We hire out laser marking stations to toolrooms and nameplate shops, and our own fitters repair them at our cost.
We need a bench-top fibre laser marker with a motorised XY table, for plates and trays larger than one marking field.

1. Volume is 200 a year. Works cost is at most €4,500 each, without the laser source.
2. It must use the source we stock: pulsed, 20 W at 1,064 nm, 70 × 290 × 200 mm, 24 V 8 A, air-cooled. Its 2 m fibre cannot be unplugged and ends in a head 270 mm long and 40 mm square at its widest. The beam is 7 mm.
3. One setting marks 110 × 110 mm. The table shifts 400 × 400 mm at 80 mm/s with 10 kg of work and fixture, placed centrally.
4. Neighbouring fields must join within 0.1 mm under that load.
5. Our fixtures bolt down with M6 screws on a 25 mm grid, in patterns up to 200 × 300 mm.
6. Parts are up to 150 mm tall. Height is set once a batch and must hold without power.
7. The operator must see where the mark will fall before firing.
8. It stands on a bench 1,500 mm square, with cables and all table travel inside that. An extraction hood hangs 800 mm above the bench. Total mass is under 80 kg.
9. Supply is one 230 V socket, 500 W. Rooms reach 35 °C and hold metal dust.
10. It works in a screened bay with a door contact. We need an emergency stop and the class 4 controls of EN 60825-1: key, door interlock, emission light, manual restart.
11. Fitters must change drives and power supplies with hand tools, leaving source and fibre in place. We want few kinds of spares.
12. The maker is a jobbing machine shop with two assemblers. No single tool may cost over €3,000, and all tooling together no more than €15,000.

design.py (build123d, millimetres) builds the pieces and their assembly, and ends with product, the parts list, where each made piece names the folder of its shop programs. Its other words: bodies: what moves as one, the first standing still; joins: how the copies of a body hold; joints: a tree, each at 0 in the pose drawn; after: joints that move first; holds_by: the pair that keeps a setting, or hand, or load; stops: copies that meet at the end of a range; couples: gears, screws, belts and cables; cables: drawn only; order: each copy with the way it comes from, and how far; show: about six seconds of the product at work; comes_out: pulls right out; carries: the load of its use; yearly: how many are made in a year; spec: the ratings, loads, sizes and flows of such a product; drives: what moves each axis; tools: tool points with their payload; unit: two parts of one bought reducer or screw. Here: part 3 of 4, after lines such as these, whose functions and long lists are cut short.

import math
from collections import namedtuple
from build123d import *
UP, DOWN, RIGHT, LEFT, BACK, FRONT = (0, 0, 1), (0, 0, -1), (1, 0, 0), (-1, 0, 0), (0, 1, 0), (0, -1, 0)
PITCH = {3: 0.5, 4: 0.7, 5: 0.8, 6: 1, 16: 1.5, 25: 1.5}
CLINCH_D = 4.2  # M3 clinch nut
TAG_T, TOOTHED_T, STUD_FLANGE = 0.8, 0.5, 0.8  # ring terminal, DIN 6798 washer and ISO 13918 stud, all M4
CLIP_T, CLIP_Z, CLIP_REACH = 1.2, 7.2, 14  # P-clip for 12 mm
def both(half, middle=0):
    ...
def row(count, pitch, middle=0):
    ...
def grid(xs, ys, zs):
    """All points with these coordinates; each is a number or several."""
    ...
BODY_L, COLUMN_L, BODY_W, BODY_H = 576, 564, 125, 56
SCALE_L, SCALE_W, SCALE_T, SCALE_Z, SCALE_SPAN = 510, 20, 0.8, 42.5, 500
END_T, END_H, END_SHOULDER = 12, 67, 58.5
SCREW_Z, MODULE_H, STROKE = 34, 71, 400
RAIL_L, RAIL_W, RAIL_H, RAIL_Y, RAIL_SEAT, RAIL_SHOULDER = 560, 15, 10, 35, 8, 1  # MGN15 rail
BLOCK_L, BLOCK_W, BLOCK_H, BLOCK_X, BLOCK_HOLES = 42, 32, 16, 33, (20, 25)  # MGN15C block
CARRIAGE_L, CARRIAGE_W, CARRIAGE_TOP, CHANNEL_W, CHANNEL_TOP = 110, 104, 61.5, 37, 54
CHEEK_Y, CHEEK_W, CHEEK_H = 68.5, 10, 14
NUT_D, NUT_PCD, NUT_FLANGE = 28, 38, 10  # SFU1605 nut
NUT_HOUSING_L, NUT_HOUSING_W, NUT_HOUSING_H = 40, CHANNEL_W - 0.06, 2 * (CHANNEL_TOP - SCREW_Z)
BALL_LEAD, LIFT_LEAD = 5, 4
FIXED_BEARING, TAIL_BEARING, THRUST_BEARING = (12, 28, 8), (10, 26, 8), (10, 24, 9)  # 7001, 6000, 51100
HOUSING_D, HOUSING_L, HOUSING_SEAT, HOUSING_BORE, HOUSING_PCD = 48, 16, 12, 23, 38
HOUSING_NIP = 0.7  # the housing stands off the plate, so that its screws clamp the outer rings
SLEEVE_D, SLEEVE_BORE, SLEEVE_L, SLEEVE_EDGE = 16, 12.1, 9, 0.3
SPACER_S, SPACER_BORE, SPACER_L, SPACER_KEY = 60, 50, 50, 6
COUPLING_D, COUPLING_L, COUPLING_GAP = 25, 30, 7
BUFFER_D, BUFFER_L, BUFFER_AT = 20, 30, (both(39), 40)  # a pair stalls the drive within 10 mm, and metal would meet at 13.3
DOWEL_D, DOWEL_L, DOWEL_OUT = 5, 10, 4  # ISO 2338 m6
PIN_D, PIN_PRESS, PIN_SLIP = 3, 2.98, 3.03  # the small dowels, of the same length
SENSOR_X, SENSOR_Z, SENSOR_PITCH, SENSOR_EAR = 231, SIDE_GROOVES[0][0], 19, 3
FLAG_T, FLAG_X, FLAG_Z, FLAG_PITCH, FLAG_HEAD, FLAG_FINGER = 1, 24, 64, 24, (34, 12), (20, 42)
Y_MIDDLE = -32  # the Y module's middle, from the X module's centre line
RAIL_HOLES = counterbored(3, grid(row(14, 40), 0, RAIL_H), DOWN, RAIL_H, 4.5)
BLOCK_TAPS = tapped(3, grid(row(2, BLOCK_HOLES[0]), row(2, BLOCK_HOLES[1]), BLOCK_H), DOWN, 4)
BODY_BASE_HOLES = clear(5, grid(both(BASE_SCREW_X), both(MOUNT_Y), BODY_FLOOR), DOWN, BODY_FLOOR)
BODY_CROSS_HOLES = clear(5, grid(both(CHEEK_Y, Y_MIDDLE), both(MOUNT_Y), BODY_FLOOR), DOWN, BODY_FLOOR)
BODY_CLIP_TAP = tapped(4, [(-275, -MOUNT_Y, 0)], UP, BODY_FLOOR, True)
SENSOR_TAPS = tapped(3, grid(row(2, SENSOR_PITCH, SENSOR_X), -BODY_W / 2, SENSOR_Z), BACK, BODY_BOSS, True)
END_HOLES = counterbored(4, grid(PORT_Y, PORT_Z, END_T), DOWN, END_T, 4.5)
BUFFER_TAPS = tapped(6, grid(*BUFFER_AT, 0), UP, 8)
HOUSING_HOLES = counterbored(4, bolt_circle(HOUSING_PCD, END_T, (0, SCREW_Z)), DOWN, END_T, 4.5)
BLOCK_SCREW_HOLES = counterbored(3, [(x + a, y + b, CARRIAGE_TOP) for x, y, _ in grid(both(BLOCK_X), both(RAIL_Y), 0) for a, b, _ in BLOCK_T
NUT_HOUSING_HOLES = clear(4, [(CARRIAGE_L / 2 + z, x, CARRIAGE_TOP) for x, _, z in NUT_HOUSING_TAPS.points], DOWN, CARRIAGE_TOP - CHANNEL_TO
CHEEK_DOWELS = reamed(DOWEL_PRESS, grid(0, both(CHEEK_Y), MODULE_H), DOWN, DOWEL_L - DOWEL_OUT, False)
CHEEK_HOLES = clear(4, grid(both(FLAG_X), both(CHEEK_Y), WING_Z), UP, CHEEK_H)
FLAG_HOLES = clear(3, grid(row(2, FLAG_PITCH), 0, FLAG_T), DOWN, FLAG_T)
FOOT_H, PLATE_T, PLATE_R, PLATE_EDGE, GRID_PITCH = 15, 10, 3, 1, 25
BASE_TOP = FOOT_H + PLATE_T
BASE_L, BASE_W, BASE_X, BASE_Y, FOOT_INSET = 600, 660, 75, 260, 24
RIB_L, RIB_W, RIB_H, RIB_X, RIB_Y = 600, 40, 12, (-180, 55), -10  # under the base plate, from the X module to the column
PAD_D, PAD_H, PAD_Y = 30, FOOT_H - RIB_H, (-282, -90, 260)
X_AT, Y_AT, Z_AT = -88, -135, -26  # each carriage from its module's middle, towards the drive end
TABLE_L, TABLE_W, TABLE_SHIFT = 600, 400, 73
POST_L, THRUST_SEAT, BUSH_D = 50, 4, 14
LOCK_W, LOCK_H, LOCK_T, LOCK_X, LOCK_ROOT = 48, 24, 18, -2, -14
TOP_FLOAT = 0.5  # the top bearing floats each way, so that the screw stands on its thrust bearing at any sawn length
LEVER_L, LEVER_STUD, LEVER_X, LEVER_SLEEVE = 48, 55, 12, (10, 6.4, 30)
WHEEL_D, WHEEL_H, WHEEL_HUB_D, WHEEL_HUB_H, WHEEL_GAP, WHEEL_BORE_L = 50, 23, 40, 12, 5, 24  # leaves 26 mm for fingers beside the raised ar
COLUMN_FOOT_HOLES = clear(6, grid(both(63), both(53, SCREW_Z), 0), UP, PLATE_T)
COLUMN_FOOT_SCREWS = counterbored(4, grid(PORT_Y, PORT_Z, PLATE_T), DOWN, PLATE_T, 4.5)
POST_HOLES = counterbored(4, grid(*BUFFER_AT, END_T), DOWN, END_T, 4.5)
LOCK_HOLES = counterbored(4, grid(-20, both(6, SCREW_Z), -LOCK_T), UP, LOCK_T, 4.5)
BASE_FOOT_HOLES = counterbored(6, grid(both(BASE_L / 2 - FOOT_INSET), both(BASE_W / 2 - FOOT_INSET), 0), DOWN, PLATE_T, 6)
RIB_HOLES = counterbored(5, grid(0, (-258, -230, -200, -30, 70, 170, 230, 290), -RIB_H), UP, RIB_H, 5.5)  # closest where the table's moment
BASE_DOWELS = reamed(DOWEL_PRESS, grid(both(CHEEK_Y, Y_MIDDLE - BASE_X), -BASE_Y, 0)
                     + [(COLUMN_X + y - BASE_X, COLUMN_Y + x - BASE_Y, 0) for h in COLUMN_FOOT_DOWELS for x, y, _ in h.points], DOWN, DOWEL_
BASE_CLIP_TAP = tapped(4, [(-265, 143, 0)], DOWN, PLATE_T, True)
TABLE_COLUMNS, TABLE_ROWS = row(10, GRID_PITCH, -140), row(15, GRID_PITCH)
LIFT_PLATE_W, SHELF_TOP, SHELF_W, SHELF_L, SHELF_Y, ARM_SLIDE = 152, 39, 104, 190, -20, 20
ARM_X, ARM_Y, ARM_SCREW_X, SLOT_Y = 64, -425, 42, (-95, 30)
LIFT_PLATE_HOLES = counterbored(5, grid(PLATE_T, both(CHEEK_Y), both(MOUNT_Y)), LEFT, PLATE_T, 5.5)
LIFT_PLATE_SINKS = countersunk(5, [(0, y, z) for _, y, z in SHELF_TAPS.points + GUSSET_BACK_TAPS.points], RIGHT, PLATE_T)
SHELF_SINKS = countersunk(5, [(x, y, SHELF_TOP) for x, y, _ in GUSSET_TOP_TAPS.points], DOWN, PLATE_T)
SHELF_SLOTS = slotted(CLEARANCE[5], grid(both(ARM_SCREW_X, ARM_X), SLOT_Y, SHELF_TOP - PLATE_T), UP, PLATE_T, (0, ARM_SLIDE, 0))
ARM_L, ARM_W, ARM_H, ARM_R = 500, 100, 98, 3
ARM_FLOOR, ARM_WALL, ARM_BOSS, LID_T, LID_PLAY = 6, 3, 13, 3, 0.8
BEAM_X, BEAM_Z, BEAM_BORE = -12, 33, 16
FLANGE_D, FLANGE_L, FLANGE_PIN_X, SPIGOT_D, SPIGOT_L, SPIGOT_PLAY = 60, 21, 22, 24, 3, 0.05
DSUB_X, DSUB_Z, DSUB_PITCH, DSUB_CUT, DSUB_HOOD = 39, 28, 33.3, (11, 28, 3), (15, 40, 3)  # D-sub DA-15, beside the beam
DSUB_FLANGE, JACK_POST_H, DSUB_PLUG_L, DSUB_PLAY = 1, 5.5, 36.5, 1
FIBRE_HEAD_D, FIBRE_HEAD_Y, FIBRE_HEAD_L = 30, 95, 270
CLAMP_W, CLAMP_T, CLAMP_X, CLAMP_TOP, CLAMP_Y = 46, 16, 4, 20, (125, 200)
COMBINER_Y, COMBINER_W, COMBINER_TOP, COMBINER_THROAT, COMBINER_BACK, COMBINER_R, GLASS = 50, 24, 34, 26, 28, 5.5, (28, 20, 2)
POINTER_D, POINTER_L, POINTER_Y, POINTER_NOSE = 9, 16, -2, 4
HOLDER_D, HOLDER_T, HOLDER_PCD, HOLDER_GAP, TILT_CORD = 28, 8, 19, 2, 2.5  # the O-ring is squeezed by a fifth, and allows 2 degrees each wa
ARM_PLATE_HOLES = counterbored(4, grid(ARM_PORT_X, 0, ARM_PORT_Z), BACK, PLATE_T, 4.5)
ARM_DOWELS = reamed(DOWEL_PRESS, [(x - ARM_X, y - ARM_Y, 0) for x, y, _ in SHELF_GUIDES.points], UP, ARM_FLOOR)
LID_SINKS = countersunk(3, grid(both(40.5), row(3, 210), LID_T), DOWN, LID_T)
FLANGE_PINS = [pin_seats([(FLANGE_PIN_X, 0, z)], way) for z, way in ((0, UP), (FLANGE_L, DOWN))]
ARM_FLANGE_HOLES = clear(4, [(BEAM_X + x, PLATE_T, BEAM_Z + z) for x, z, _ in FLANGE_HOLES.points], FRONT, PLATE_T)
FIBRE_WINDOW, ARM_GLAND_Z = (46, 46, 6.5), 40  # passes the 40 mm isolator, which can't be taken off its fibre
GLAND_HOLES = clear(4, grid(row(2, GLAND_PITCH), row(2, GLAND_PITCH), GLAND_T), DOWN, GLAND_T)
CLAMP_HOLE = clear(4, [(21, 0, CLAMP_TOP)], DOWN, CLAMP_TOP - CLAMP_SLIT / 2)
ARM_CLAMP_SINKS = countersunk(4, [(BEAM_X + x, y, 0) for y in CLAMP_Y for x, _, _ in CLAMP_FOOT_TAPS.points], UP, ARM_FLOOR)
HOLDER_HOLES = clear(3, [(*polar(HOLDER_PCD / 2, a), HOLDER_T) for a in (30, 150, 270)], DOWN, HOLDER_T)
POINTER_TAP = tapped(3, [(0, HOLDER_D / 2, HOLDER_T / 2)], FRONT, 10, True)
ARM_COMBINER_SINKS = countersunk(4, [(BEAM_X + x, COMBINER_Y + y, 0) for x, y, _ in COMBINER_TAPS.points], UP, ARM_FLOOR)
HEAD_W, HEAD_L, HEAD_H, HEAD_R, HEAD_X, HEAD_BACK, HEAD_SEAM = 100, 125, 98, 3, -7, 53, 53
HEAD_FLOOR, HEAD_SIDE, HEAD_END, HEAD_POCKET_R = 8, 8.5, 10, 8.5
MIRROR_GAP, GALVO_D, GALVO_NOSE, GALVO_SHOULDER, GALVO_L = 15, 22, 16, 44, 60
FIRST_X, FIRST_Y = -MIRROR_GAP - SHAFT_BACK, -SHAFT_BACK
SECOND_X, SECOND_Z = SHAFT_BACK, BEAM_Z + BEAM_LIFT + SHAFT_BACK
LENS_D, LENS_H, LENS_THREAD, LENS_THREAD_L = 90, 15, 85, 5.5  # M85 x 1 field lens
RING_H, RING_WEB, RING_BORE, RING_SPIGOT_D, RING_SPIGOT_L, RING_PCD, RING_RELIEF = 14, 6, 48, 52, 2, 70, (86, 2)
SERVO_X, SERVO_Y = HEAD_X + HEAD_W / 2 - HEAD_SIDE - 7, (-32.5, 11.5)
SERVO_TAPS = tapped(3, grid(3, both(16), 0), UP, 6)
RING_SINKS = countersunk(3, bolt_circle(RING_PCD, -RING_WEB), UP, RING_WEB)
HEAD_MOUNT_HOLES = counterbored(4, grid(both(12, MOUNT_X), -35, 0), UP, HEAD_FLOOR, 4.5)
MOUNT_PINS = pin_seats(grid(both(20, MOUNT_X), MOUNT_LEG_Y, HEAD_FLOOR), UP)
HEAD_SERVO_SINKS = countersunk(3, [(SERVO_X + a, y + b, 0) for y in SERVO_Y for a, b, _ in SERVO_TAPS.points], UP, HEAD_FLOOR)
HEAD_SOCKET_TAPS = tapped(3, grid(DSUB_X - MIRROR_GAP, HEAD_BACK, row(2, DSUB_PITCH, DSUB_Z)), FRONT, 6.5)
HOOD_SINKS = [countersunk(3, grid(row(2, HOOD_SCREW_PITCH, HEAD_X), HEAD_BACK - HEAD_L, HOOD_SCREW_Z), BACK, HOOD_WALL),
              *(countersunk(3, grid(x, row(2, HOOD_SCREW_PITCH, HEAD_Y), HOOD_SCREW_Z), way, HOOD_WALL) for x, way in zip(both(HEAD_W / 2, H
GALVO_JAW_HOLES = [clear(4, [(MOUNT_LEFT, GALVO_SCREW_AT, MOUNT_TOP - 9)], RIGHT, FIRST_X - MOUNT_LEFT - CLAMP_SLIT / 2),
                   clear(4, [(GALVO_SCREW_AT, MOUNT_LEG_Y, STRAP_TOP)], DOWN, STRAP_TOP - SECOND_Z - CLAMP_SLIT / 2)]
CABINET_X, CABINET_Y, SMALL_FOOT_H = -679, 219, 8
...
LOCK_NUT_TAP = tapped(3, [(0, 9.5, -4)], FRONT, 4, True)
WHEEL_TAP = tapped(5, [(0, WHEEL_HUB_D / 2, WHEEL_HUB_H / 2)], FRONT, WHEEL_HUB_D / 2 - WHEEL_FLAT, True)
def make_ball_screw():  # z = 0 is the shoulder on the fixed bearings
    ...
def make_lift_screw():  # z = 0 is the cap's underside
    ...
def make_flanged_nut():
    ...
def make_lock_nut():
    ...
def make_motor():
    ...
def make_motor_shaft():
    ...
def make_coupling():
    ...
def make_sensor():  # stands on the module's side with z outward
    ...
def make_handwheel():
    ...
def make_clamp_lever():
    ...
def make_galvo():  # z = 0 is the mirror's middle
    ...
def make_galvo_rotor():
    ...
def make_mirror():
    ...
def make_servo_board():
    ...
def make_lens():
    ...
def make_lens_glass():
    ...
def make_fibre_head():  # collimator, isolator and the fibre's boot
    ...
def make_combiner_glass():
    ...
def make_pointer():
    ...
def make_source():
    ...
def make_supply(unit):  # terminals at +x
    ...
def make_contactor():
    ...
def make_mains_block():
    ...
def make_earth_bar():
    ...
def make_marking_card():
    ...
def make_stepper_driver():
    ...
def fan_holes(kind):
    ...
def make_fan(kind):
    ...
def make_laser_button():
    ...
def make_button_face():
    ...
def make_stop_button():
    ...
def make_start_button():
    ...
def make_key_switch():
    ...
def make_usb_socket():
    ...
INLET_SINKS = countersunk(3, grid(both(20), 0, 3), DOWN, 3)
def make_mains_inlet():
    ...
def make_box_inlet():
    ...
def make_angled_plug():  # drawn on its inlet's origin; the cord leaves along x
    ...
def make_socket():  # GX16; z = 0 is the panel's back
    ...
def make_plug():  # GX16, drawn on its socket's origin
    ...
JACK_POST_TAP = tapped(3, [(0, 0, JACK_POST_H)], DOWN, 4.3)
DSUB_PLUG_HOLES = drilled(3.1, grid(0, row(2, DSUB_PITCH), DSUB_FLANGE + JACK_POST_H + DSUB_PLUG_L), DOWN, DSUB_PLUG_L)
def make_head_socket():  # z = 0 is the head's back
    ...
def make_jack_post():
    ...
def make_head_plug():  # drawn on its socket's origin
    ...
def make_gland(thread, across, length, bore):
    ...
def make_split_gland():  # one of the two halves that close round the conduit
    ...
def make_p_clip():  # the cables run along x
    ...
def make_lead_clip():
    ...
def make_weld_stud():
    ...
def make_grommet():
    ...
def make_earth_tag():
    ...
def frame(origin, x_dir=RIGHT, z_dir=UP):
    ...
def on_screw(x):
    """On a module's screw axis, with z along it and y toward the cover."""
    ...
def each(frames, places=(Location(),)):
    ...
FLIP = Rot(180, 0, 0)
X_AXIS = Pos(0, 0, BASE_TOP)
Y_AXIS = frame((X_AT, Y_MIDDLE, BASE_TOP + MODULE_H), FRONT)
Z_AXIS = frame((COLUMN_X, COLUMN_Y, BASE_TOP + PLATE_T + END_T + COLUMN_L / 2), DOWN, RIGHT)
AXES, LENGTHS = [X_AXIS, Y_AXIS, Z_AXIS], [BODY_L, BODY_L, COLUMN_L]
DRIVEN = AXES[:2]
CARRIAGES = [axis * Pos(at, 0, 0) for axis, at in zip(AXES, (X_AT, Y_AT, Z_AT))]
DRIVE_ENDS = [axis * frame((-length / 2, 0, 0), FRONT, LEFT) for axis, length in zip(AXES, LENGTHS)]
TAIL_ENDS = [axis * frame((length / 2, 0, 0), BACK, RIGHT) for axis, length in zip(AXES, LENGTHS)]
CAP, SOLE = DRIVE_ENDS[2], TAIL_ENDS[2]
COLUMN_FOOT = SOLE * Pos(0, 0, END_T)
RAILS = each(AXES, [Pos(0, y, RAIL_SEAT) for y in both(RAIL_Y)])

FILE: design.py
SCALES = [axis * frame((0, s * (BODY_W / 2 - SCALE_T), SCALE_Z), (-s, 0, 0), (0, s, 0)) for axis, s in zip(AXES, (-1, 1, -1))]
FLAGS = each(CARRIAGES, [frame((FLAG_X, -CHEEK_Y - CHEEK_W / 2, FLAG_Z), RIGHT, FRONT)])
SENSORS = each(DRIVEN, [frame((SENSOR_X, -BODY_W / 2, SENSOR_Z), RIGHT, FRONT)])
NUTS = each(CARRIAGES, [on_screw(CARRIAGE_L / 2)])
SHOULDERS = each(DRIVEN, [on_screw(HOUSING_SEAT - BODY_L / 2)])
FIXED_BEARINGS = each(SHOULDERS, [Pos(0, 0, -k * FIXED_BEARING[2]) for k in (1, 2)])
SLEEVES = each(SHOULDERS, [Pos(0, 0, -2 * FIXED_BEARING[2] - SLEEVE_L)])
TAIL_BEARINGS = each(DRIVEN, [on_screw(BODY_L / 2)])
MOTORS = each(DRIVEN, [on_screw(-BODY_L / 2 - END_T - SPACER_L)])
COUPLINGS = each(MOTORS, [Pos(0, 0, COUPLING_GAP)])
WHEEL = CAP * Pos(0, SCREW_Z, END_T + WHEEL_GAP)
LEVER = Z_AXIS * frame(((LOCK_T - COLUMN_L) / 2, -LEVER_X, SCREW_Z - LOCK_H / 2 - LEVER_SLEEVE[2]), RIGHT, DOWN)
BASE = Pos(BASE_X, BASE_Y, BASE_TOP)
FEET = each([BASE], mouths(BASE_FOOT_HOLES, out=-PLATE_T))
RIBS = [BASE * Pos(x, RIB_Y, -PLATE_T) for x in RIB_X]
CLIPS = [Y_AXIS * frame(BODY_CLIP_TAP.points[0], LEFT, DOWN), BASE * Pos(BASE_CLIP_TAP.points[0])]
LEAD_CLIPS = [Y_AXIS * frame((x, -BODY_W / 2, 6.5), RIGHT, FRONT) for x in row(3, -200, -50)]
TAIL_CLIP = TAIL_ENDS[0] * Pos(-42, 53, END_T)
TABLE = Pos(X_AT + TABLE_SHIFT, Y_MIDDLE - Y_AT, BASE_TOP + 2 * MODULE_H + PLATE_T)
LIFT = Pos((CARRIAGES[2] * Pos(0, 0, MODULE_H)).position)
ARM = LIFT * Pos(ARM_X, ARM_Y, SHELF_TOP)
ARM_REAR = ARM * frame((0, ARM_L, 0), LEFT)
LID = ARM * Pos(0, ARM_L / 2, ARM_H - LID_T)
CLAMPS = [ARM * Pos(BEAM_X, y, BEAM_Z) for y in CLAMP_Y]
COMBINER = ARM * Pos(BEAM_X, COMBINER_Y, BEAM_Z)
HOLDER = COMBINER * Pos(0, POINTER_Y, COMBINER_TOP + HOLDER_GAP)
FLANGE = ARM * frame((BEAM_X, 0, BEAM_Z), RIGHT, FRONT)
HEAD = ARM * Pos(BEAM_X + MIRROR_GAP, -FLANGE_L - HEAD_BACK, 0)
HEAD_SOCKET = HEAD * frame((DSUB_X - MIRROR_GAP, HEAD_BACK, DSUB_Z), RIGHT, BACK)
GALVOS = [HEAD * Pos(FIRST_X, FIRST_Y, BEAM_Z) * Rot(0, 0, -45), HEAD * frame((SECOND_X, 0, SECOND_Z), RIGHT, FRONT) * Rot(0, 0, -45)]
DOWELS = each(CARRIAGES, mouths(CHEEK_DOWELS)) + each([BASE], mouths(BASE_DOWELS)) + each([ARM], mouths(ARM_DOWELS))
SMALL_DOWELS = [axis * p for axis, length in zip(AXES, LENGTHS) for p in mouths(*end_pins(length))] + each([FLANGE], mouths(*FLANGE_PINS)) + each([HEAD], mouths(MOUNT_PINS))
CABINET = Pos(CABINET_X, CABINET_Y, SMALL_FOOT_H)
REAR = CABINET * Pos(0, CABINET_L, 0)
ROOF = CABINET * Pos(0, CABINET_L, CABINET_H) * FLIP
CHASSIS = CABINET * frame((CHASSIS_X - CHASSIS_T / 2, 0, 0), BACK, RIGHT)
SUPPLIES = CHASSIS * Pos(0, 0, -SIDE_T)
CONTACTOR_PLACE = CHASSIS * Pos(CONTACTOR.at) * FLIP
BLOCK_PLACE, BAR_PLACE = (CHASSIS * Pos(unit.at) * FLIP for unit in (MAINS_BLOCK, EARTH_BAR))
PANEL = CABINET * frame((-CABINET_W / 2, CABINET_L / 2, CABINET_H / 2), BACK, RIGHT)
CARD = CHASSIS * Pos(*CARD_AT, CHASSIS_T - STANDOFF_L) * FLIP
FANS = [REAR * frame((FAN_X, -PLATE_T, z), RIGHT, FRONT) for z in VENT_Z]
SWITCHES = [CABINET * frame(p, RIGHT, FRONT) for p in SWITCH_HOLES.points] + [REAR * frame(USB_HOLE.points[0], LEFT, BACK), CABINET * frame(START_HOLE.points[0], RIGHT, FRONT)]
INLET = REAR * frame((INLET_AT[0], 0, INLET_AT[1]), LEFT, BACK)
BOX = Pos(BOX_X, BOX_Y, SMALL_FOOT_H)
DRIVERS = [BOX * Pos(x, DRIVER_Y, SHEET_T) for x in DRIVER_X]
BOARD = BOX * Pos(*BOARD_AT, STANDOFF_L)
BOX_FAN_PLACE = BOX * frame((BOX_FAN_AT[0], BOX_L / 2 - SHEET_T, BOX_FAN_AT[1]), RIGHT, FRONT)
SOCKET_PANELS = [(REAR, REAR_SOCKET_HOLES), (BOX, TRAY_SOCKET_HOLES), (REAR, INTERLOCK_HOLE)]
SOCKETS = [panel * place for panel, h in SOCKET_PANELS for place in mouths(h, out=-h.depth)]
SMALL_FEET = [CABINET * Pos(p) for p in DECK_FOOT_TAPS.points] + [BOX * Pos(x, y, 0) for x, y, _ in TRAY_FOOT_HOLES.points]
STUDS = [CABINET * frame((SIDE_T - CABINET_W / 2, 350, 45), UP, RIGHT), CABINET * frame((SIDE_X - SIDE_T / 2, 380, 350), DOWN, LEFT), BOX * Pos(0, -120, BOX_H - SHEET_T) * FLIP]
NUTTED_EARTHS = [CHASSIS * Pos(*CHASSIS_EARTH_HOLE.points[0][:2], 0) * FLIP * Rot(0, 0, 180), *(BOX * Pos(x, y, SHEET_T) for x, y, _ in TRAY_EARTH_HOLES.points), *each(STUDS, [Pos(0, 0, STUD_FLANGE)])]
SCREWED_EARTHS = [CABINET * frame(FRONT_EARTH_TAP.points[0], UP, BACK), REAR * frame(REAR_EARTH_TAP.points[0], UP, FRONT), *each([CABINET, ROOF], [frame(DECK_EARTH_TAP.points[0], BACK)])]
EARTHS = NUTTED_EARTHS + SCREWED_EARTHS
CONDUIT_GLANDS = [REAR * frame((FAN_X, 0, REAR_GLAND_Z), RIGHT, BACK), ARM_REAR * frame((0, 0, ARM_GLAND_Z), RIGHT, FRONT)]
CORD_GLAND = REAR * mouths(CORD_TAP)[0]
BOX_INLET = BOX * frame((BOX_INLET_AT[0], -BOX_L / 2, BOX_INLET_AT[1]), RIGHT, FRONT)


def copies(piece, frames, places=(Location(),)):
    return [place * piece for place in each(frames, places)]


if __name__ == "__main__":
    assembly = Compound(children=[
        BASE * make_base_plate(),  # Base plate-1
        *copies(make_foot(24, FOOT_H, FOOT_TAP), FEET),  # Foot
        *copies(make_cap_screw(6, 12), [BASE], seats(BASE_FOOT_HOLES)),  # Foot screw
        *copies(make_base_rib(), RIBS),  # Base rib
        *copies(make_cap_screw(5, 16), RIBS, seats(RIB_HOLES)),  # Rib screw
        *copies(make_foot(PAD_D, PAD_H), RIBS, [Pos(0, y, -RIB_H) for y in PAD_Y]),  # Rib pad
        *copies(make_axis_body(), DRIVEN),  # Axis body
        Z_AXIS * make_column_body(),  # Column body-1
        *copies(make_scale(), SCALES),  # Scale
        *copies(make_rail(), RAILS),  # Rail
        *copies(make_cap_screw(3, 12), RAILS, seats(RAIL_HOLES)),  # Rail screw
        *copies(make_guide_block(), CARRIAGES, [Pos(p) for p in grid(both(BLOCK_X), both(RAIL_Y), RAIL_SEAT)]),  # Guide block
        *copies(make_carriage(), CARRIAGES),  # Carriage
        *copies(make_cap_screw(3, 20), CARRIAGES, seats(BLOCK_SCREW_HOLES)),  # Block screw
        *copies(make_nut_housing(), NUTS),  # Nut housing
        *copies(make_cap_screw(4, 14), CARRIAGES, seats(NUT_HOUSING_HOLES)),  # Nut housing screw
        *copies(make_flanged_nut(), NUTS[:2]),  # Ball nut
        NUTS[2] * make_flanged_nut(),  # Lift nut-1
        *copies(make_cap_screw(5, 20), NUTS, seats(NUT_HOLES)),  # Nut screw
        *copies(make_ball_screw(), SHOULDERS),  # Ball screw
        *copies(make_motor_end_plate(), DRIVE_ENDS[:2]),  # Motor end plate
        *copies(make_tail_end_plate(), TAIL_ENDS[:2]),  # Tail end plate
        *copies(make_cap_screw(4, 16), DRIVE_ENDS + TAIL_ENDS[:2], seats(END_HOLES)),  # End screw
        *copies(make_buffer(), DRIVE_ENDS + TAIL_ENDS[:2] + [SOLE * Pos(0, 0, -POST_L)], mouths(BUFFER_TAPS)),  # Buffer
        *copies(make_bearing_housing(), DRIVEN, [on_screw(HOUSING_NIP - BODY_L / 2)]),  # Bearing housing
        *copies(make_cap_screw(4, 16), DRIVE_ENDS[:2], seats(HOUSING_HOLES)),  # Bearing housing screw
        *copies(make_outer_ring(*FIXED_BEARING), FIXED_BEARINGS),  # Fixed bearing outer ring
        *copies(make_inner_ring(*FIXED_BEARING), FIXED_BEARINGS),  # Fixed bearing inner ring
        *copies(make_outer_ring(*TAIL_BEARING), TAIL_BEARINGS),  # Tail bearing outer ring
        *copies(make_inner_ring(*TAIL_BEARING), TAIL_BEARINGS),  # Tail bearing inner ring
        *copies(make_bearing_sleeve(), SLEEVES),  # Bearing sleeve
        *copies(make_lock_nut(), SLEEVES),  # Lock nut
        *copies(make_set_screw(3, 4), SLEEVES, mouths(LOCK_NUT_TAP, out=0.5)),  # Lock nut screw
        *copies(make_coupling(), COUPLINGS),  # Coupling
        *copies(make_set_screw(4, 8), COUPLINGS, [mouths(h, out=8 - h.depth)[0] for h in COUPLING_TAPS]),  # Coupling screw
        *copies(make_motor_spacer(), DRIVE_ENDS[:2], [Pos(0, SCREW_Z, END_T)]),  # Motor spacer
        *copies(make_motor(), MOTORS),  # Stepper motor
        *copies(make_motor_shaft(), MOTORS),  # Stepper shaft
        *copies(make_cap_screw(5, 65), MOTORS, seats(MOTOR_HOLES)),  # Motor screw
        *copies(make_sensor(), SENSORS),  # Home sensor
        *copies(make_button_screw(3, 10), DRIVEN, mouths(SENSOR_TAPS, out=SENSOR_EAR)),  # Sensor screw
        *copies(make_flag(), FLAGS),  # Flag
        *copies(make_button_screw(3, 6), FLAGS, seats(FLAG_HOLES)),  # Flag screw
        *copies(make_axis_cover(), DRIVEN),  # Axis cover
        Z_AXIS * make_column_cover(),  # Column cover-1
        *copies(make_sunk_screw(3, 6), [axis * p for axis, length in zip(AXES, LENGTHS) for p in seats(cover_sinks(length))]),  # Cover screw
        *copies(make_dowel(DOWEL_D), DOWELS, [Pos(0, 0, DOWEL_OUT - DOWEL_L)]),  # Dowel
        *copies(make_dowel(PIN_D), SMALL_DOWELS, [Pos(0, 0, DOWEL_OUT - DOWEL_L)]),  # Small dowel
        *copies(make_cap_screw(5, 12), each([X_AXIS], seats(BODY_BASE_HOLES)) + each([Y_AXIS], seats(BODY_CROSS_HOLES)) + each([LIFT], seats(LIFT_PLATE_HOLES))),  # Mounting screw
        *copies(make_p_clip(), CLIPS),  # Cable clip
        *copies(make_button_screw(4, 6), CLIPS, [Pos(0, 0, CLIP_T)]),  # Clip screw
        *copies(make_lead_clip(), LEAD_CLIPS),  # Lead clip
        TAIL_CLIP * make_lead_clip(),  # Tail clip-1
        TABLE * make_work_plate(),  # Work plate-1
        *copies(make_cap_screw(4, 20), [CARRIAGES[1]], seats(CHEEK_HOLES)),  # Work plate screw
        *copies(make_set_screw(6, 5), [TABLE], [Pos(TABLE_COLUMNS[k], TABLE_ROWS[10], 0) for k in (5, 9)]),  # Grid screw

        CAP * make_column_cap(),  # Column cap-1
        SOLE * make_column_sole(),  # Column sole-1
        COLUMN_FOOT * make_column_foot(),  # Column foot-1
        *copies(make_cap_screw(4, 25), [COLUMN_FOOT], seats(COLUMN_FOOT_SCREWS)),  # Sole screw
        *copies(make_cap_screw(6, 20), [COLUMN_FOOT], seats(COLUMN_FOOT_HOLES)),  # Column screw
        *copies(make_stop_post(), [SOLE], [Pos(p) for p in grid(*BUFFER_AT, -POST_L)]),  # Stop post
        *copies(make_cap_screw(4, 16), [SOLE], seats(POST_HOLES)),  # Post screw
        Z_AXIS * on_screw(-COLUMN_L / 2) * make_lift_screw(),  # Lift screw-1
        SOLE * Pos(0, SCREW_Z, THRUST_SEAT) * tube(BUSH_D, THRUST_BEARING[0] + 0.05, END_T - THRUST_SEAT, 0.3),  # Bush-1
        SOLE * Pos(0, SCREW_Z, THRUST_SEAT - 6) * tube(THRUST_BEARING[1], THRUST_BEARING[0] + 1, 6, 0.3),  # Thrust bearing seat ring-1
        SOLE * Pos(0, SCREW_Z, THRUST_SEAT - THRUST_BEARING[2]) * tube(THRUST_BEARING[1], THRUST_BEARING[0], 3, 0.3),  # Thrust bearing shaft ring-1
        CAP * Pos(0, SCREW_Z, TOP_FLOAT) * make_outer_ring(*TAIL_BEARING),  # Top bearing outer ring-1
        CAP * Pos(0, SCREW_Z, TOP_FLOAT) * make_inner_ring(*TAIL_BEARING),  # Top bearing inner ring-1
        CAP * make_lock_block(),  # Lock block-1
        *copies(make_cap_screw(4, 20), [CAP], seats(LOCK_HOLES)),  # Lock block screw
        LEVER * make_clamp_lever(),  # Clamp lever-1
        LEVER * FLIP * tube(*LEVER_SLEEVE),  # Lever sleeve-1
        WHEEL * make_handwheel(),  # Handwheel-1
        WHEEL * mouths(WHEEL_TAP, out=16 - WHEEL_TAP.depth)[0] * make_set_screw(5, 16),  # Handwheel screw-1

        LIFT * make_lift_plate(),  # Lift plate-1
        LIFT * make_shelf(),  # Shelf-1
        LIFT * make_gusset(),  # Gusset-1
        *copies(make_sunk_screw(5, 20), [LIFT], seats(LIFT_PLATE_SINKS, SHELF_SINKS)),  # Shelf screw
        *copies(tube(10, 5.3, 1), [LIFT], mouths(SHELF_SLOTS)),  # Arm washer
        *copies(make_cap_screw(5, 20), [LIFT], mouths(SHELF_SLOTS, out=1)),  # Arm screw
        ARM * make_arm_housing(),  # Arm housing-1
        ARM * make_arm_front_plate(),  # Arm front plate-1
        ARM_REAR * make_arm_rear_plate(),  # Arm rear plate-1
        *copies(make_cap_screw(4, 16), [ARM, ARM_REAR], seats(ARM_PLATE_HOLES)),  # Arm plate screw
        LID * make_arm_lid(),  # Arm lid-1
        *copies(make_sunk_screw(3, 8), [LID], seats(LID_SINKS)),  # Lid screw
        ARM * frame((BEAM_X, FIBRE_HEAD_Y, BEAM_Z), RIGHT, BACK) * make_fibre_head(),  # Fibre head-1
        *copies(make_fibre_clamp(), CLAMPS),  # Fibre clamp
        *copies(make_cap_screw(4, 30), CLAMPS, seats(CLAMP_HOLE)),  # Clamp screw
        COMBINER * make_combiner_mount(),  # Combiner mount-1
        *copies(make_sunk_screw(4, 12), [ARM], seats(ARM_COMBINER_SINKS, ARM_CLAMP_SINKS)),  # Arm floor screw
        COMBINER * frame((0, 0, 0), (0, 1, 1), (0, -1, 1)) * make_combiner_glass(),  # Combiner glass-1
        HOLDER * make_pointer_holder(),  # Pointer holder-1
        HOLDER * Pos(0, 0, -HOLDER_GAP / 2) * make_o_ring(POINTER_D, TILT_CORD),  # Tilt ring-1
        *copies(make_cap_screw(3, 16), [HOLDER], seats(HOLDER_HOLES)),  # Tilt screw
        HOLDER * Pos(0, 0, -POINTER_NOSE) * make_pointer(),  # Red pointer-1
        HOLDER * mouths(POINTER_TAP, out=8 - (HOLDER_D - POINTER_D) / 2)[0] * make_set_screw(3, 8),  # Pointer screw-1
        FLANGE * make_head_flange(),  # Head flange-1
        *copies(make_cap_screw(4, 40), [ARM], seats(ARM_FLANGE_HOLES)),  # Flange screw
        HEAD * make_head_body(),  # Head body-1
        HEAD * make_head_hood(),  # Head hood-1
        *copies(make_sunk_screw(3, 8), [HEAD], seats(*HOOD_SINKS)),  # Hood screw
        HEAD_SOCKET * make_head_socket(),  # Head socket-1
        *copies(make_jack_post(), [HEAD], mouths(HEAD_SOCKET_TAPS, out=DSUB_FLANGE)),  # Jack post
        HEAD_SOCKET * make_head_plug(),  # Head plug-1
        *copies(make_cap_screw(3, 40), [HEAD_SOCKET], seats(DSUB_PLUG_HOLES)),  # Head plug screw
        HEAD * make_galvo_mount(),  # Galvo mount-1
        *copies(make_cap_screw(4, 12), [HEAD], seats(HEAD_MOUNT_HOLES)),  # Galvo mount screw
        *copies(make_galvo(), GALVOS),  # Galvo motor
        *copies(make_galvo_rotor(), GALVOS),  # Galvo rotor
        *copies(make_mirror(), GALVOS),  # Scan mirror
        *copies(make_cap_screw(4, 25), [HEAD], seats(*GALVO_JAW_HOLES)),  # Galvo screw
        *copies(make_servo_board(), [HEAD], [Pos(SERVO_X, y, HEAD_FLOOR) for y in SERVO_Y]),  # Servo board

        *copies(make_sunk_screw(3, 12), [HEAD], seats(HEAD_SERVO_SINKS, RING_SINKS)),  # Head screw
        HEAD * make_lens_ring(),  # Lens ring-1
        HEAD * Pos(0, 0, -RING_H) * make_lens(),  # Lens barrel-1
        HEAD * Pos(0, 0, -RING_H) * make_lens_glass(),  # Lens glass-1
        *copies(make_split_gland(), CONDUIT_GLANDS, [Location(), Rot(0, 0, 180)]),  # Conduit gland
        *copies(make_cap_screw(4, 10), CONDUIT_GLANDS, seats(GLAND_HOLES)),  # Gland screw

        CABINET * make_cabinet_floor(),  # Cabinet floor-1
        ROOF * make_cabinet_roof(),  # Cabinet roof-1
        CABINET * make_cabinet_front(),  # Cabinet front-1
        REAR * make_cabinet_rear(),  # Cabinet rear-1
        *copies(make_cap_screw(4, 16), each([CABINET], seats(FRONT_HOLES)) + each([REAR], seats(REAR_HOLES))),  # Cabinet screw
        CABINET * frame((SIDE_X - SIDE_T / 2, CABINET_L / 2, GROOVE_FLOOR + PANEL_H / 2), BACK, RIGHT) * make_cabinet_side(),  # Cabinet side-1
        PANEL * make_service_panel(),  # Service panel-1
        *copies(make_button_screw(4, 8), [PANEL], seats(PANEL_HOLES)),  # Panel screw
        *copies(make_handle(), [CABINET], [Pos(0, y, CABINET_H + FERRULE_FLOOR) for y in HANDLE_Y]),  # Handle
        *copies(make_handle_ferrule(), [CABINET], [Pos(x, y, CABINET_H) for x, y, _ in DECK_HANDLE_HOLES.points]),  # Handle ferrule
        *copies(make_cap_screw(4, 12), [ROOF], mouths(DECK_HANDLE_HOLES, out=TOOTHED_T)),  # Handle screw
        *copies(make_foot(20, SMALL_FOOT_H, SMALL_FOOT_HOLE), SMALL_FEET),  # Small foot
        *copies(make_cap_screw(4, 10), SMALL_FEET, [Pos(0, 0, -SMALL_FOOT_SEAT) * FLIP]),  # Small foot screw
        CHASSIS * make_chassis(),  # Chassis-1
        CABINET * Pos(SOURCE_X, PLATE_T, SOURCE_Z) * make_source(),  # Laser source-1
        *copies(make_cap_screw(4, 10), [CHASSIS], seats(CHASSIS_SOURCE_HOLES)),  # Source screw
        *copies(make_sunk_screw(4, 16), [CABINET], seats(FRONT_SOURCE_SINKS)),  # Source front screw
        SUPPLIES * make_supply_plate(),  # Supply plate-1
        SUPPLIES * Pos(LASER_SUPPLY.at) * FLIP * make_supply(LASER_SUPPLY),  # Laser supply-1
        SUPPLIES * Pos(GALVO_SUPPLY.at) * FLIP * make_supply(GALVO_SUPPLY),  # Galvo supply-1
        CHASSIS * Pos(CARD_SUPPLY.at) * FLIP * make_supply(CARD_SUPPLY),  # Card supply-1
        CHASSIS * Pos(CONTROL_SUPPLY.at) * FLIP * make_supply(CONTROL_SUPPLY),  # Control supply-1
        CONTACTOR_PLACE * make_contactor(),  # Contactor-1
        BLOCK_PLACE * make_mains_block(),  # Mains block-1
        BAR_PLACE * make_earth_bar(),  # Earth bar-1
        *copies(make_button_screw(4, 16), [CHASSIS], seats(CHASSIS_UNIT_HOLES[2])),  # Earth bar screw
        *copies(make_button_screw(4, 6), [SUPPLIES], seats(LASER_SUPPLY_HOLES)),  # Supply screw
        *copies(make_button_screw(3, 4), each([SUPPLIES], seats(GALVO_SUPPLY_HOLES)) + each([BOX], mouths(TRAY_UNIT_HOLES, out=UNIT_WASHER_T))),  # Short unit screw
        *copies(tube(9, 3.2, UNIT_WASHER_T), [BOX], mouths(TRAY_UNIT_HOLES)),  # Unit washer
        *copies(make_button_screw(3, 5), [CHASSIS], seats(*CHASSIS_UNIT_HOLES[:2])),  # Chassis unit screw
        *copies(make_button_screw(3, 6), DRIVERS, seats(DRIVER_HOLES)),  # Unit screw
        *copies(make_button_screw(3, 8), each([SUPPLIES], seats(SUPPLY_PLATE_HOLES)) + each([CONTACTOR_PLACE], seats(CONTACTOR.holes)) + each([BLOCK_PLACE], seats(MAINS_BLOCK.holes))),  # Chassis screw
        *copies(tube(STANDOFF_D, 3, STANDOFF_L), each([CHASSIS], mouths(CHASSIS_CARD_HOLES)) + each([BOX], mouths(TRAY_BOARD_HOLES)), [FLIP]),  # Standoff
        CARD * make_marking_card(),  # Marking card-1
        *copies(make_button_screw(3, 6), each([CARD], seats(CARD_HOLES)) + each([BOARD], seats(BOARD_HOLES))),  # Board screw
        *copies(make_grommet(), [CHASSIS], mouths(CHASSIS_GROMMET_HOLES)),  # Grommet
        *copies(make_fan(FAN), FANS),  # Fan
        *copies(make_cap_screw(4, 45), FANS, seats(fan_holes(FAN))),  # Fan screw
        SWITCHES[0] * make_key_switch(),  # Key switch-1
        SWITCHES[1] * make_stop_button(),  # Emergency stop-1
        SWITCHES[2] * make_laser_button(),  # Laser button-1
        SWITCHES[2] * make_button_face(),  # Laser button face-1
        SWITCHES[3] * make_usb_socket(),  # USB socket-1
        SWITCHES[4] * make_start_button(),  # Start button-1
        *copies(make_nut(22, 25, 4), SWITCHES, [Pos(0, 0, -SWITCH_PANEL) * FLIP]),  # Switch nut
        INLET * make_mains_inlet(),  # Mains inlet-1
        *copies(make_sunk_screw(3, 8), [INLET], seats(INLET_SINKS)),  # Inlet screw
        SOCKETS[0] * make_socket(),  # Pedal socket-1
        *copies(make_socket(), SOCKETS[1:3]),  # Link socket
        *copies(make_socket(), SOCKETS[3:5]),  # Home socket
        *copies(make_socket(), SOCKETS[5:7]),  # Socket
        SOCKETS[7] * make_socket(),  # Interlock socket-1
        *copies(make_nut(16, 18, 2), [panel * place for panel, h in SOCKET_PANELS for place in mouths(h)]),  # Socket nut
        *copies(make_plug(), SOCKETS[1:3]),  # Link plug
        *copies(make_plug(), SOCKETS[3:5]),  # Home plug
        *copies(make_plug(), SOCKETS[5:7]),  # Plug
        SOCKETS[7] * make_plug(),  # Interlock plug-1
        CORD_GLAND * make_gland(16, 19, 25, 8.2),  # Cord gland-1
        *copies(make_button_screw(4, 10), each([CHASSIS], seats(CHASSIS_EARTH_HOLE)) + each([BOX], seats(TRAY_EARTH_HOLES))),  # Earth screw
        *copies(make_weld_stud(), STUDS[:2]),  # Side stud
        STUDS[2] * make_weld_stud(),  # Cover stud-1
        *copies(make_earth_tag(), EARTHS),  # Earth tag
        *copies(tube(8, 4.3, TOOTHED_T), each(EARTHS, [Pos(0, 0, TAG_T)]) + each([BAR_PLACE], seats(EARTH_BAR.holes)) + each([ROOF], seats(DECK_HANDLE_HOLES))),  # Earth washer
        *copies(make_nut(4, 7, 3.2), each(NUTTED_EARTHS, [Pos(0, 0, TAG_T)]) + each([BAR_PLACE], seats(EARTH_BAR.holes)), [Pos(0, 0, TOOTHED_T)]),  # Earth nut
        *copies(make_button_screw(4, 6), SCREWED_EARTHS, [Pos(0, 0, TAG_T + TOOTHED_T)]),  # Bonding screw

        BOX * make_box_tray(),  # Box tray-1
        BOX * make_box_cover(),  # Box cover-1
        *copies(make_clinch_nut(3, CLINCH_D, 6.3, 1.5), [BOX], mouths(*TRAY_TAB_HOLES)),  # Cover clinch nut
        *copies(make_clinch_nut(3, CLINCH_D, 6.3, 1.5), each([CHASSIS], mouths(CHASSIS_NUT_HOLES)) + each([BOX], mouths(TRAY_DRIVER_HOLES))),  # Unit clinch nut
        *copies(make_clinch_nut(4, TRAY_FOOT_HOLES.d, 7.9, 2), [BOX], mouths(TRAY_FOOT_HOLES)),  # Foot clinch nut
        *copies(make_button_screw(3, 6), [BOX], seats(*BOX_COVER_HOLES)),  # Box screw
        BOX_INLET * make_box_inlet(),  # Box inlet-1
        BOX_INLET * make_angled_plug(),  # Box plug-1
        BOX * frame((*MOTOR_SUPPLY.at, SHEET_T), BACK) * make_supply(MOTOR_SUPPLY),  # Motor supply-1
        *copies(make_stepper_driver(), DRIVERS),  # Stepper driver
        BOX_FAN_PLACE * make_fan(BOX_FAN),  # Box fan-1
        *copies(make_button_screw(3, 16), [BOX], seats(TRAY_FAN_HOLES)),  # Box fan screw
        *copies(make_nut(3, 5.5, 2.4), [BOX_FAN_PLACE], seats(fan_holes(BOX_FAN))),  # Box fan nut
        BOARD * make_interface_board(),  # Interface board-1
    ])


# ================================================================ the product's lists
def point(place, *at):
    return [round(v, 2) for v in (place * Pos(*at or (0, 0, 0))).position]


def toward(place, way=UP):
    return [round(v, 4) for v in (place * Pos(way)).position - place.position]


def names(piece, first, last):
    return [f"{piece}-{k}" for k in range(first, last + 1)]


def batch(piece, k, count=1):
    """The k-th lot of so many copies: 0 is X, 1 is Y and 2 the column."""
    return names(piece, k * count + 1, (k + 1) * count)


def thread(male, d, pitch, low, high):
    return {"male": male, "d": d, "pitch": pitch, "from": [0, 0, low], "to": [0, 0, high]}


def threads_of(*rows):
    return [{"male": False, "d": h.d, "pitch": PITCH[h.d], "from": list(p), "to": list(Vector(p) + Vector(h.way) * h.depth)} for h in rows for p in h.points]


def made(material, finish, *pieces):
    return {name: {"folder": name.lower().replace(" ", "_"), "material": material, "finish": finish} for name in pieces}


def bought(name, material, finish, grams, threads=()):
    return {"bought": name, "material": material, "finish": finish, "grams": grams, **({"threads": list(threads)} if threads else {})}


def standard(name, *pieces):
    return {piece: {"bought": name} for piece in pieces}


def put(what, way=None, travel=40):
    return {"put": [what] if isinstance(what, str) else what, **({"from": list(way), "travel": travel} if way else {})}


def group(name, *group_steps):
    return {"group": name, "steps": list(group_steps)}


GUIDE = "profile rail with two carriages, miniature 15 (MGN15C), 560 long, 4.61 kN"
BALL_SCREW = "ball screw and nut 16 x 5, thread 564 long, 13.5 kN, lightly preloaded by oversize balls"
LIFT_SCREW = "trapezoidal lead screw Tr16 x 4 with flanged bronze nut, ends machined, self-locking"
ANGULAR = "angular contact ball bearing 7001, 12 x 28 x 8, of a matched pair, back to back (DB), light preload"
THRUST = "single-direction ball thrust bearing, bore 10, 24 across, 9 high"
STEPPER = "NEMA stepper motor 23, 56 x 60, D shaft 8, 1.2 N m, 2.8 A"
GALVO = "galvanometer scanner motor with position detector, 3 mm shaft, 15 V, 0.9 A, 5 A peak"
LENS = "F-theta lens 160 mm, 1064 nm, 110 x 110 field, M85 x 1"
BUTTON = "metal push button 22 mm, latching, 1 NO, 250 V 10 A, lit 24 V"
PANEL_THREAD = [thread(True, 22, 1, -14, 0)]
# Each kind of GX16 lead has its own number of pins, so that no plug enters a socket of another kind.
INTERLOCK_PINS, HOME_PINS, MOTOR_PINS, PEDAL_PINS = (f"{count} pins, 125 V 5 A" for count in (2, 3, 4, 5))
LINK_PINS = "10 pins, 125 V 3 A"

PIECES = {
    **made("aluminium 6061-T6", "aluminium", "Base plate", "Work plate", "Column foot", "Nut housing", "Bearing housing", "Motor spacer", "Stop post", "Lock block",
           "Lift plate", "Shelf", "Gusset", "Arm front plate", "Arm rear plate", "Fibre clamp", "Pointer holder", "Head flange", "Head body", "Head hood", "Cabinet front", "Cabinet rear"),
    **made("aluminium 6061-T6", "#2e302e anodised aluminium", "Motor end plate", "Tail end plate", "Column cap", "Column sole"),
    **made("aluminium 6061-T6", "#161616 anodised aluminium", "Combiner mount", "Galvo mount", "Lens ring", "Base rib"),
    **made("aluminium 6063-T6", "aluminium", "Axis body", "Column body", "Axis cover", "Column cover", "Carriage", "Cabinet floor", "Cabinet roof"),
    **made("aluminium 6063-T6", "#4a5fb0 anodised aluminium", "Arm housing"),
    **made("aluminium 5052-H32", "aluminium", "Scale", "Arm lid", "Chassis", "Supply plate"),
    **made("aluminium 5052-H32", "#2a50a8 paint", "Cabinet side", "Service panel"),
    **made("stainless steel 304", "stainless steel", "Flag", "Handle"),
    **made("stainless steel 303", "stainless steel", "Bearing sleeve"),
    **made("steel DC01", "#a3a294 paint", "Box tray", "Box cover"),
    **made("FR4", "green", "Interface board"),
    **standard("ISO4762 M3x12", "Rail screw"),
    **standard("ISO4762 M3x16", "Tilt screw"),
    **standard("ISO4762 M3x20", "Block screw"),
    **standard("ISO4762 M3x40", "Head plug screw"),
    **standard("ISO4762 M4x10", "Small foot screw", "Source screw", "Gland screw"),
    **standard("ISO4762 M4x12", "Handle screw", "Galvo mount screw"),
    **standard("ISO4762 M4x14", "Nut housing screw"),
    **standard("ISO4762 M4x16", "End screw", "Bearing housing screw", "Post screw", "Arm plate screw", "Cabinet screw"),
    **standard("ISO4762 M4x20", "Work plate screw", "Lock block screw"),
    **standard("ISO4762 M4x25", "Sole screw", "Galvo screw"),
    **standard("ISO4762 M4x30", "Clamp screw"),
    **standard("ISO4762 M4x40", "Flange screw"),
    **standard("ISO4762 M4x45", "Fan screw"),
    **standard("ISO4762 M5x12", "Mounting screw"),
    **standard("ISO4762 M5x16", "Rib screw"),
    **standard("ISO4762 M5x20", "Nut screw", "Arm screw"),
    **standard("ISO4762 M5x65", "Motor screw"),
    **standard("ISO4762 M6x12", "Foot screw"),
    **standard("ISO4762 M6x20", "Column screw"),
    **standard("ISO10642 M3x6", "Cover screw"),
    **standard("ISO10642 M3x8", "Lid screw", "Inlet screw", "Hood screw"),
    **standard("ISO10642 M3x12", "Head screw"),
    **standard("ISO10642 M4x12", "Arm floor screw"),
    **standard("ISO10642 M4x16", "Source front screw"),
    **standard("ISO10642 M5x20", "Shelf screw"),
    **standard("ISO7380 M3x5", "Chassis unit screw"),
    **standard("ISO7380 M3x6", "Flag screw", "Unit screw", "Board screw", "Box screw"),
    **standard("ISO7380 M3x8", "Chassis screw"),
    **standard("ISO7380 M3x10", "Sensor screw"),
    **standard("ISO7380 M3x16", "Box fan screw"),
    **standard("ISO7380 M4x6", "Supply screw", "Bonding screw", "Clip screw"),
    **standard("ISO7380 M4x8", "Panel screw"),
    **standard("ISO7380 M4x10", "Earth screw"),
    **standard("ISO7380 M4x16", "Earth bar screw"),
    **standard("ISO4026 M3x8", "Pointer screw"),
    **standard("ISO4026 M4x8", "Coupling screw"),
    **standard("ISO4026 M5x16", "Handwheel screw"),
    **standard("ISO4026 M6x5", "Grid screw"),
    **standard("ISO2338 5x10", "Dowel"),
    **standard("ISO2338 3x10", "Small dowel"),
    **standard("ORING 9x2.5", "Tilt ring"),
    **standard("FOOT 30x3", "Rib pad"),
    **standard("ISO4026 M3x4", "Lock nut screw"),
    **standard("ISO4032 M3", "Box fan nut"),
    **standard("ISO4032 M4", "Earth nut"),
    **standard("ISO7089 M5", "Arm washer"),
    **standard("CLINCH M3", "Cover clinch nut", "Unit clinch nut"),
    **standard("CLINCH M4", "Foot clinch nut"),
    **standard("STANDOFF M3x10", "Standoff"),
    **standard("BEARING 6000", "Tail bearing outer ring", "Tail bearing inner ring", "Top bearing outer ring", "Top bearing inner ring"),
    "Foot": bought("rubber foot 24 x 15 with tapped steel insert M6, 25 kg", "rubber", "black rubber", 12, threads_of(FOOT_TAP)),
    "Small foot": bought("rubber foot 20 x 8 with steel washer, screw hole M4, 9 kg", "rubber", "black rubber", 4),
    "Buffer": bought("rubber buffer 20 x 30, 60 Shore A, 47 N/mm, one M6 stud 6 long", "rubber", "black rubber", 15, [thread(True, 6, 1, -6, 0)]),
    "Rail": bought(GUIDE, "bearing steel", "ground steel", 594),
    "Guide block": bought(GUIDE, "bearing steel", "ground steel", 59, threads_of(BLOCK_TAPS)),
    "Ball screw": bought(BALL_SCREW, "bearing steel", "bright steel", 860, [thread(True, SCREW_D, BALL_LEAD, 0, BALL_THREAD_L - 1), thread(True, 12, 1, -36, -22)]),
    "Ball nut": bought(BALL_SCREW, "bearing steel", "grey steel", 220, [thread(False, SCREW_D, BALL_LEAD, -NUT_HOUSING_L, NUT_FLANGE)]),
    "Lift screw": bought(LIFT_SCREW, "steel C45", "bright steel", 730, [thread(True, SCREW_D, LIFT_LEAD, LIFT_NECK, LIFT_THREAD_L)]),
    "Lift nut": bought(LIFT_SCREW, "bronze", "bronze", 260, [thread(False, SCREW_D, LIFT_LEAD, -NUT_HOUSING_L, NUT_FLANGE)]),
    "Fixed bearing outer ring": bought(ANGULAR, "bearing steel", "ground steel", 15),
    "Fixed bearing inner ring": bought(ANGULAR, "bearing steel", "ground steel", 7),
    "Thrust bearing seat ring": bought(THRUST, "bearing steel", "ground steel", 12),
    "Thrust bearing shaft ring": bought(THRUST, "bearing steel", "ground steel", 8),
    "Lock nut": bought("square bearing lock nut M12 x 1, 19 x 8, for an M3 set screw", "steel", "blackened steel", 15, [thread(False, 12, 1, -8, 0), *threads_of(LOCK_NUT_TAP)]),
    "Bush": bought("sintered bronze bush 10 x 14 x 8", "sintered bronze", "bronze", 4),
    "Coupling": bought("beam coupling 25 x 30, bores 8 and 10, 2 N m", "aluminium", "aluminium", 32, threads_of(*COUPLING_TAPS)),
    "Stepper motor": bought(STEPPER, "laminated steel", "black paint", 690),
    "Stepper shaft": bought(STEPPER, "stainless steel 303", "ground steel", 24),
    "Home sensor": bought("slotted photo sensor, T-shaped, 5 mm slot, 5 to 24 V, NPN", "PBT", "black plastic", 4),
    "Handwheel": bought("lobed hand knob 50, steel hub, bore 10", "bakelite", "black plastic", 90, threads_of(WHEEL_TAP)),
    "Clamp lever": bought("adjustable clamping lever M6 x 55, lever 48 mm", "zinc die casting", "black paint", 50, [thread(True, 6, 1, -LEVER_STUD, 0)]),
    "Lever sleeve": bought("round spacer for M6, 10 x 6.4 x 30, stainless", "stainless steel 303", "stainless steel", 11),
    "Handle ferrule": bought("ferrule 12 x 4 for an 8 mm bow handle, stainless", "stainless steel 303", "stainless steel", 2),
    "Galvo motor": bought(GALVO, "steel", "black paint", 102),
    "Galvo rotor": bought(GALVO, "steel", "ground steel", 3),
    "Scan mirror": bought("scan mirror 15 x 24 x 1.5 for a 10 mm beam, coated for 1064 nm", "glass", "chrome", 1),
    "Servo board": bought("galvanometer servo driver on its heat sink, XY2-100, 15 V, 5 A peak", "aluminium", "green plastic", 45, threads_of(SERVO_TAPS)),
    "Lens barrel": bought(LENS, "aluminium", "black paint", 160, [thread(True, LENS_THREAD, 1, 0, LENS_THREAD_L)]),
    "Lens glass": bought(LENS, "glass", "clear", 150),
    "Fibre head": bought("isolator and collimator on the source's 2 m armoured fibre, 7 mm beam", "aluminium", "black paint", 550),
    "Combiner glass": bought("beam combiner glass 28 x 20 x 2, passes 1064 nm, reflects 650 nm", "glass", "clear", 3),
    "Red pointer": bought("red laser diode module 9 x 16, 650 nm, 5 V 0.1 W", "brass", "brass", 6),
    "Laser source": bought("pulsed fibre laser source, 20 W at 1064 nm, with built-in forced-air cooling, 24 V 8 A", "aluminium", "black paint", 4500, threads_of(*SOURCE_TAPS)),
    "Laser supply": bought("enclosed power supply 24 V 350 W, 14.6 A, 215 x 115 x 30", "aluminium", "aluminium", 760, threads_of(LASER_SUPPLY.holes)),
    "Galvo supply": bought("enclosed dual power supply +15 V and -15 V, 3 A, 10 A peak, 129 x 97 x 30", "aluminium", "aluminium", 380, threads_of(GALVO_SUPPLY.holes)),
    "Card supply": bought("enclosed power supply 5 V 25 W, 5 A, 78 x 51 x 28", "aluminium", "aluminium", 160, threads_of(CARD_SUPPLY.holes)),
    "Control supply": bought("enclosed power supply 24 V 25 W, 1.1 A, 78 x 51 x 28", "aluminium", "aluminium", 160, threads_of(CONTROL_SUPPLY.holes)),
    "Motor supply": bought("enclosed power supply 24 V 150 W, 6.5 A, 159 x 97 x 30", "aluminium", "aluminium", 480, threads_of(MOTOR_SUPPLY.holes)),
    "Contactor": bought("contactor 2 pole 9 A with 1 NO auxiliary contact, coil 24 V DC with suppressor", "PA6", "grey plastic", 190),
    "Mains block": bought("insulated distribution terminal block, 2 poles of 5 clamps, 2.5 mm2, 450 V 24 A", "PA6", "grey plastic", 45),
    "Earth bar": bought("earth terminal bar, 12 ways of 4 mm, 110 x 10 x 8", "brass", "brass", 70),
    "Marking card": bought("USB laser marking card, XY2-100, two step and direction axes, 5 V", "FR4", "green plastic", 120),
    "Stepper driver": bought("two-phase microstep driver, 20 to 50 V, 4.2 A", "aluminium", "black paint", 280),
    "Fan": bought("high-pressure axial fan 80 x 80 x 38, 24 V 12 W, 116 m3/h, 150 Pa", "PBT", "black plastic", 170),
    "Box fan": bought("axial fan 40 x 40 x 10, 24 V 1.2 W, 11 m3/h", "PBT", "black plastic", 17),
    "Key switch": bought("metal key switch 22 mm, 1 NO, 250 V 5 A", "zinc alloy", "chrome", 55, PANEL_THREAD),
    "Emergency stop": bought("mushroom emergency stop switch with round body, 22 mm, 2 NC, 250 V 5 A", "PA6", "red plastic", 56, PANEL_THREAD),
    "Start button": bought("metal push button 22 mm, momentary, flush, 1 NO, 250 V 5 A", "zinc alloy", "chrome", 40, PANEL_THREAD),
    "Laser button": bought(BUTTON, "zinc alloy", "chrome", 50, PANEL_THREAD),
    "Laser button face": bought(BUTTON, "PC", "#1d3557 plastic", 0.5),
    "USB socket": bought("USB B panel socket 22 mm", "PA6", "black plastic", 14, PANEL_THREAD),
    "Switch nut": bought("panel nut M22 x 1", "brass", "nickel", 5, [thread(False, 22, 1, 0, 4)]),
    "Mains inlet": bought("IEC appliance inlet C14 with switch, fuse and filter, 250 V 6 A, screwed", "PA6", "black plastic", 70),
    **{name: bought(f"GX16 keyed panel socket, {pins}", "zinc alloy", "nickel", 12, [thread(True, 16, 1, 0, 11.5)])
       for name, pins in (("Interlock socket", INTERLOCK_PINS), ("Home socket", HOME_PINS), ("Socket", MOTOR_PINS), ("Pedal socket", PEDAL_PINS), ("Link socket", LINK_PINS))},
    "Socket nut": bought("panel nut M16 x 1", "brass", "nickel", 1.4, [thread(False, 16, 1, 0, 2)]),
    **{name: bought(f"GX16 keyed cable plug, {pins}", "zinc alloy", "nickel", 23, [thread(False, 16, 1, 6, 11.5)])
       for name, pins in (("Home plug", HOME_PINS), ("Plug", MOTOR_PINS), ("Link plug", LINK_PINS))},
    "Interlock plug": bought("GX16 keyed plug with its two pins bridged, 125 V 5 A", "zinc alloy", "nickel", 23, [thread(False, 16, 1, 6, 11.5)]),
    "Head socket": bought("D-sub DA-15 panel socket, solder cups, 5 A a contact", "PBT", "nickel", 8),
    "Head plug": bought("D-sub DA-15 cable plug in a straight hood, 5 A a contact", "ABS", "grey plastic", 28),
    "Jack post": bought("D-sub jack post, M3 inside and outside", "brass", "nickel", 1, [thread(True, 3, 0.5, -6, 0), *threads_of(JACK_POST_TAP)]),
    "Conduit gland": bought("half of a split flanged conduit gland 64 x 64, for 22 mm two-part corrugated conduit", "PA6", "black plastic", 14),
    "Cord gland": bought("cable gland M16 x 1.5 for 8 mm cord", "PA6", "black plastic", 8, [thread(True, 16, 1.5, -8, 0)]),
    "Box inlet": bought("IEC appliance inlet C14, snap-in, 250 V 10 A", "PA6", "black plastic", 7),
    "Box plug": bought("IEC C13 angled cord connector, 250 V 10 A", "PVC", "black plastic", 20),
    "Side stud": bought("capacitor-discharge weld stud ISO 13918 PT, M4 x 8, AlMg3", "aluminium", "aluminium", 0.3, [thread(True, 4, 0.7, STUD_FLANGE, 8)]),
    "Cover stud": bought("capacitor-discharge weld stud ISO 13918 PT, M4 x 8, steel 4.8", "mild steel", "steel", 0.8, [thread(True, 4, 0.7, STUD_FLANGE, 8)]),
    "Cable clip": bought("nylon P-clip for 12 mm, screw hole M4", "PA6", "black plastic", 1),
    "Lead clip": bought("self-adhesive cable clip for 3 mm, 18 x 8", "PA6", "black plastic", 0.4),
    "Tail clip": bought("self-adhesive cable clip for 3 mm, 18 x 8, white", "PA6", "white plastic", 0.4),
    "Short unit screw": bought("button head screw ISO 7380 M3 x 4, precoated with thread lock", "steel", "blackened steel", 0.4, [thread(True, 3, PITCH[3], -4, 0)]),
    "Unit washer": bought("large or penny washer ISO7093 M3, 9 x 0.8, zinc steel", "steel", "zinc steel", 0.35),
    "Earth washer": bought("toothed lock washer DIN 6798 A, 4.3 x 8", "spring steel", "zinc steel", 0.14),
    "Grommet": bought("rubber grommet for a 30 mm hole, 30 x 24, 3 mm panel", "rubber", "black rubber", 3),
    "Earth tag": bought("ring terminal M4, for one earth wire of 1 mm2", "copper", "tin", 1),
}
PIECES["Lens ring"]["threads"] = [thread(False, LENS_THREAD, 1, -RING_H, -RING_WEB - RING_RELIEF[1])]
for bright in ("End screw", "Cover screw", "Hood screw", "Motor screw", "Foot screw", "Cabinet screw", "Source front screw", "Arm plate screw", "Lid screw", "Column screw"):
    PIECES[bright]["finish"] = "stainless steel"


def module_frame(k):
    """What stands still in the k-th motorised module."""
    counts = {"Axis body": 1, "Scale": 1, "Rail": 2, "Rail screw": 28, "Motor end plate": 1, "Tail end plate": 1, "End screw": 4, "Small dowel": 4, "Buffer": 2, "Bearing housing": 1,
              "Bearing housing screw": 4, "Fixed bearing outer ring": 2, "Tail bearing outer ring": 1, "Motor spacer": 1, "Stepper motor": 1, "Motor screw": 4,
              "Home sensor": 1, "Sensor screw": 2, "Axis cover": 1, "Cover screw": 4, "Mounting screw": 4}
    return [c for piece, n in counts.items() for c in batch(piece, k, n)] + batch("End screw", k + 3, 4) + batch("Buffer", k + 3, 2)


def module_slide(k):
    counts = {"Carriage": 1, "Guide block": 4, "Block screw": 16, "Nut housing": 1, "Nut housing screw": 4, "Nut screw": 4, "Flag": 1, "Flag screw": 2, "Dowel": 2}
    return [c for piece, n in counts.items() for c in batch(piece, k, n)]


def module_rotor(k):
    counts = {"Ball screw": 1, "Fixed bearing inner ring": 2, "Tail bearing inner ring": 1, "Bearing sleeve": 1, "Lock nut": 1, "Lock nut screw": 1, "Coupling": 1, "Coupling screw": 2, "Stepper shaft": 1}
    return [c for piece, n in counts.items() for c in batch(piece, k, n)]


ARM_COUNTS = {"Lift nut": 1, "Lift plate": 1, "Shelf": 1, "Gusset": 1, "Shelf screw": 7, "Arm washer": 4, "Arm screw": 4, "Arm housing": 1, "Arm front plate": 1, "Arm rear plate": 1,
              "Arm plate screw": 8, "Arm lid": 1, "Lid screw": 6, "Fibre head": 1, "Fibre clamp": 2, "Clamp screw": 2, "Combiner mount": 1, "Arm floor screw": 6, "Combiner glass": 1,
              "Red pointer": 1, "Pointer screw": 1, "Head flange": 1, "Flange screw": 4, "Head body": 1, "Head hood": 1, "Hood screw": 6, "Galvo mount": 1, "Galvo mount screw": 2,
              "Galvo motor": 2, "Galvo screw": 2, "Servo board": 2, "Head screw": 8, "Lens ring": 1, "Lens barrel": 1, "Lens glass": 1, "Pointer holder": 1, "Tilt ring": 1, "Tilt screw": 3,
              "Head socket": 1, "Jack post": 2, "Head plug": 1, "Head plug screw": 2}


def guide_steps(k, name, screw, nut):
    """The slide, built aside; then the steps that fit scale, rails, blocks and slide in a body."""
    n, top, tail, side = k + 1, toward(AXES[k]), toward(AXES[k], RIGHT), toward(AXES[k], FRONT)
    slide = group(f"{name} slide",
                  put(f"Nut housing-{n}"), put([screw, nut], tail, 650), put(batch("Nut screw", k, 4), tail),
                  put(f"Carriage-{n}", top, 60), put(batch("Nut housing screw", k, 4), top), put(batch("Dowel", k, 2), top))
    return slide, [put(batch("Small dowel", 2 * k, 2), toward(AXES[k], LEFT)), put(batch("Small dowel", 2 * k + 1, 2), tail),
                   put(f"Scale-{n}", toward(SCALES[k])), put(batch("Rail", k, 2), top, 70), put(batch("Rail screw", k, 28), top, 70),
                   put(batch("Guide block", k, 4), tail, 520), put(f"@{name} slide", top, 80), put(f"Flag-{n}", side), put(batch("Flag screw", k, 2), side)]


def rings(bearing, n):
    return [f"{bearing} bearing outer ring-{n}", f"{bearing} bearing inner ring-{n}"]
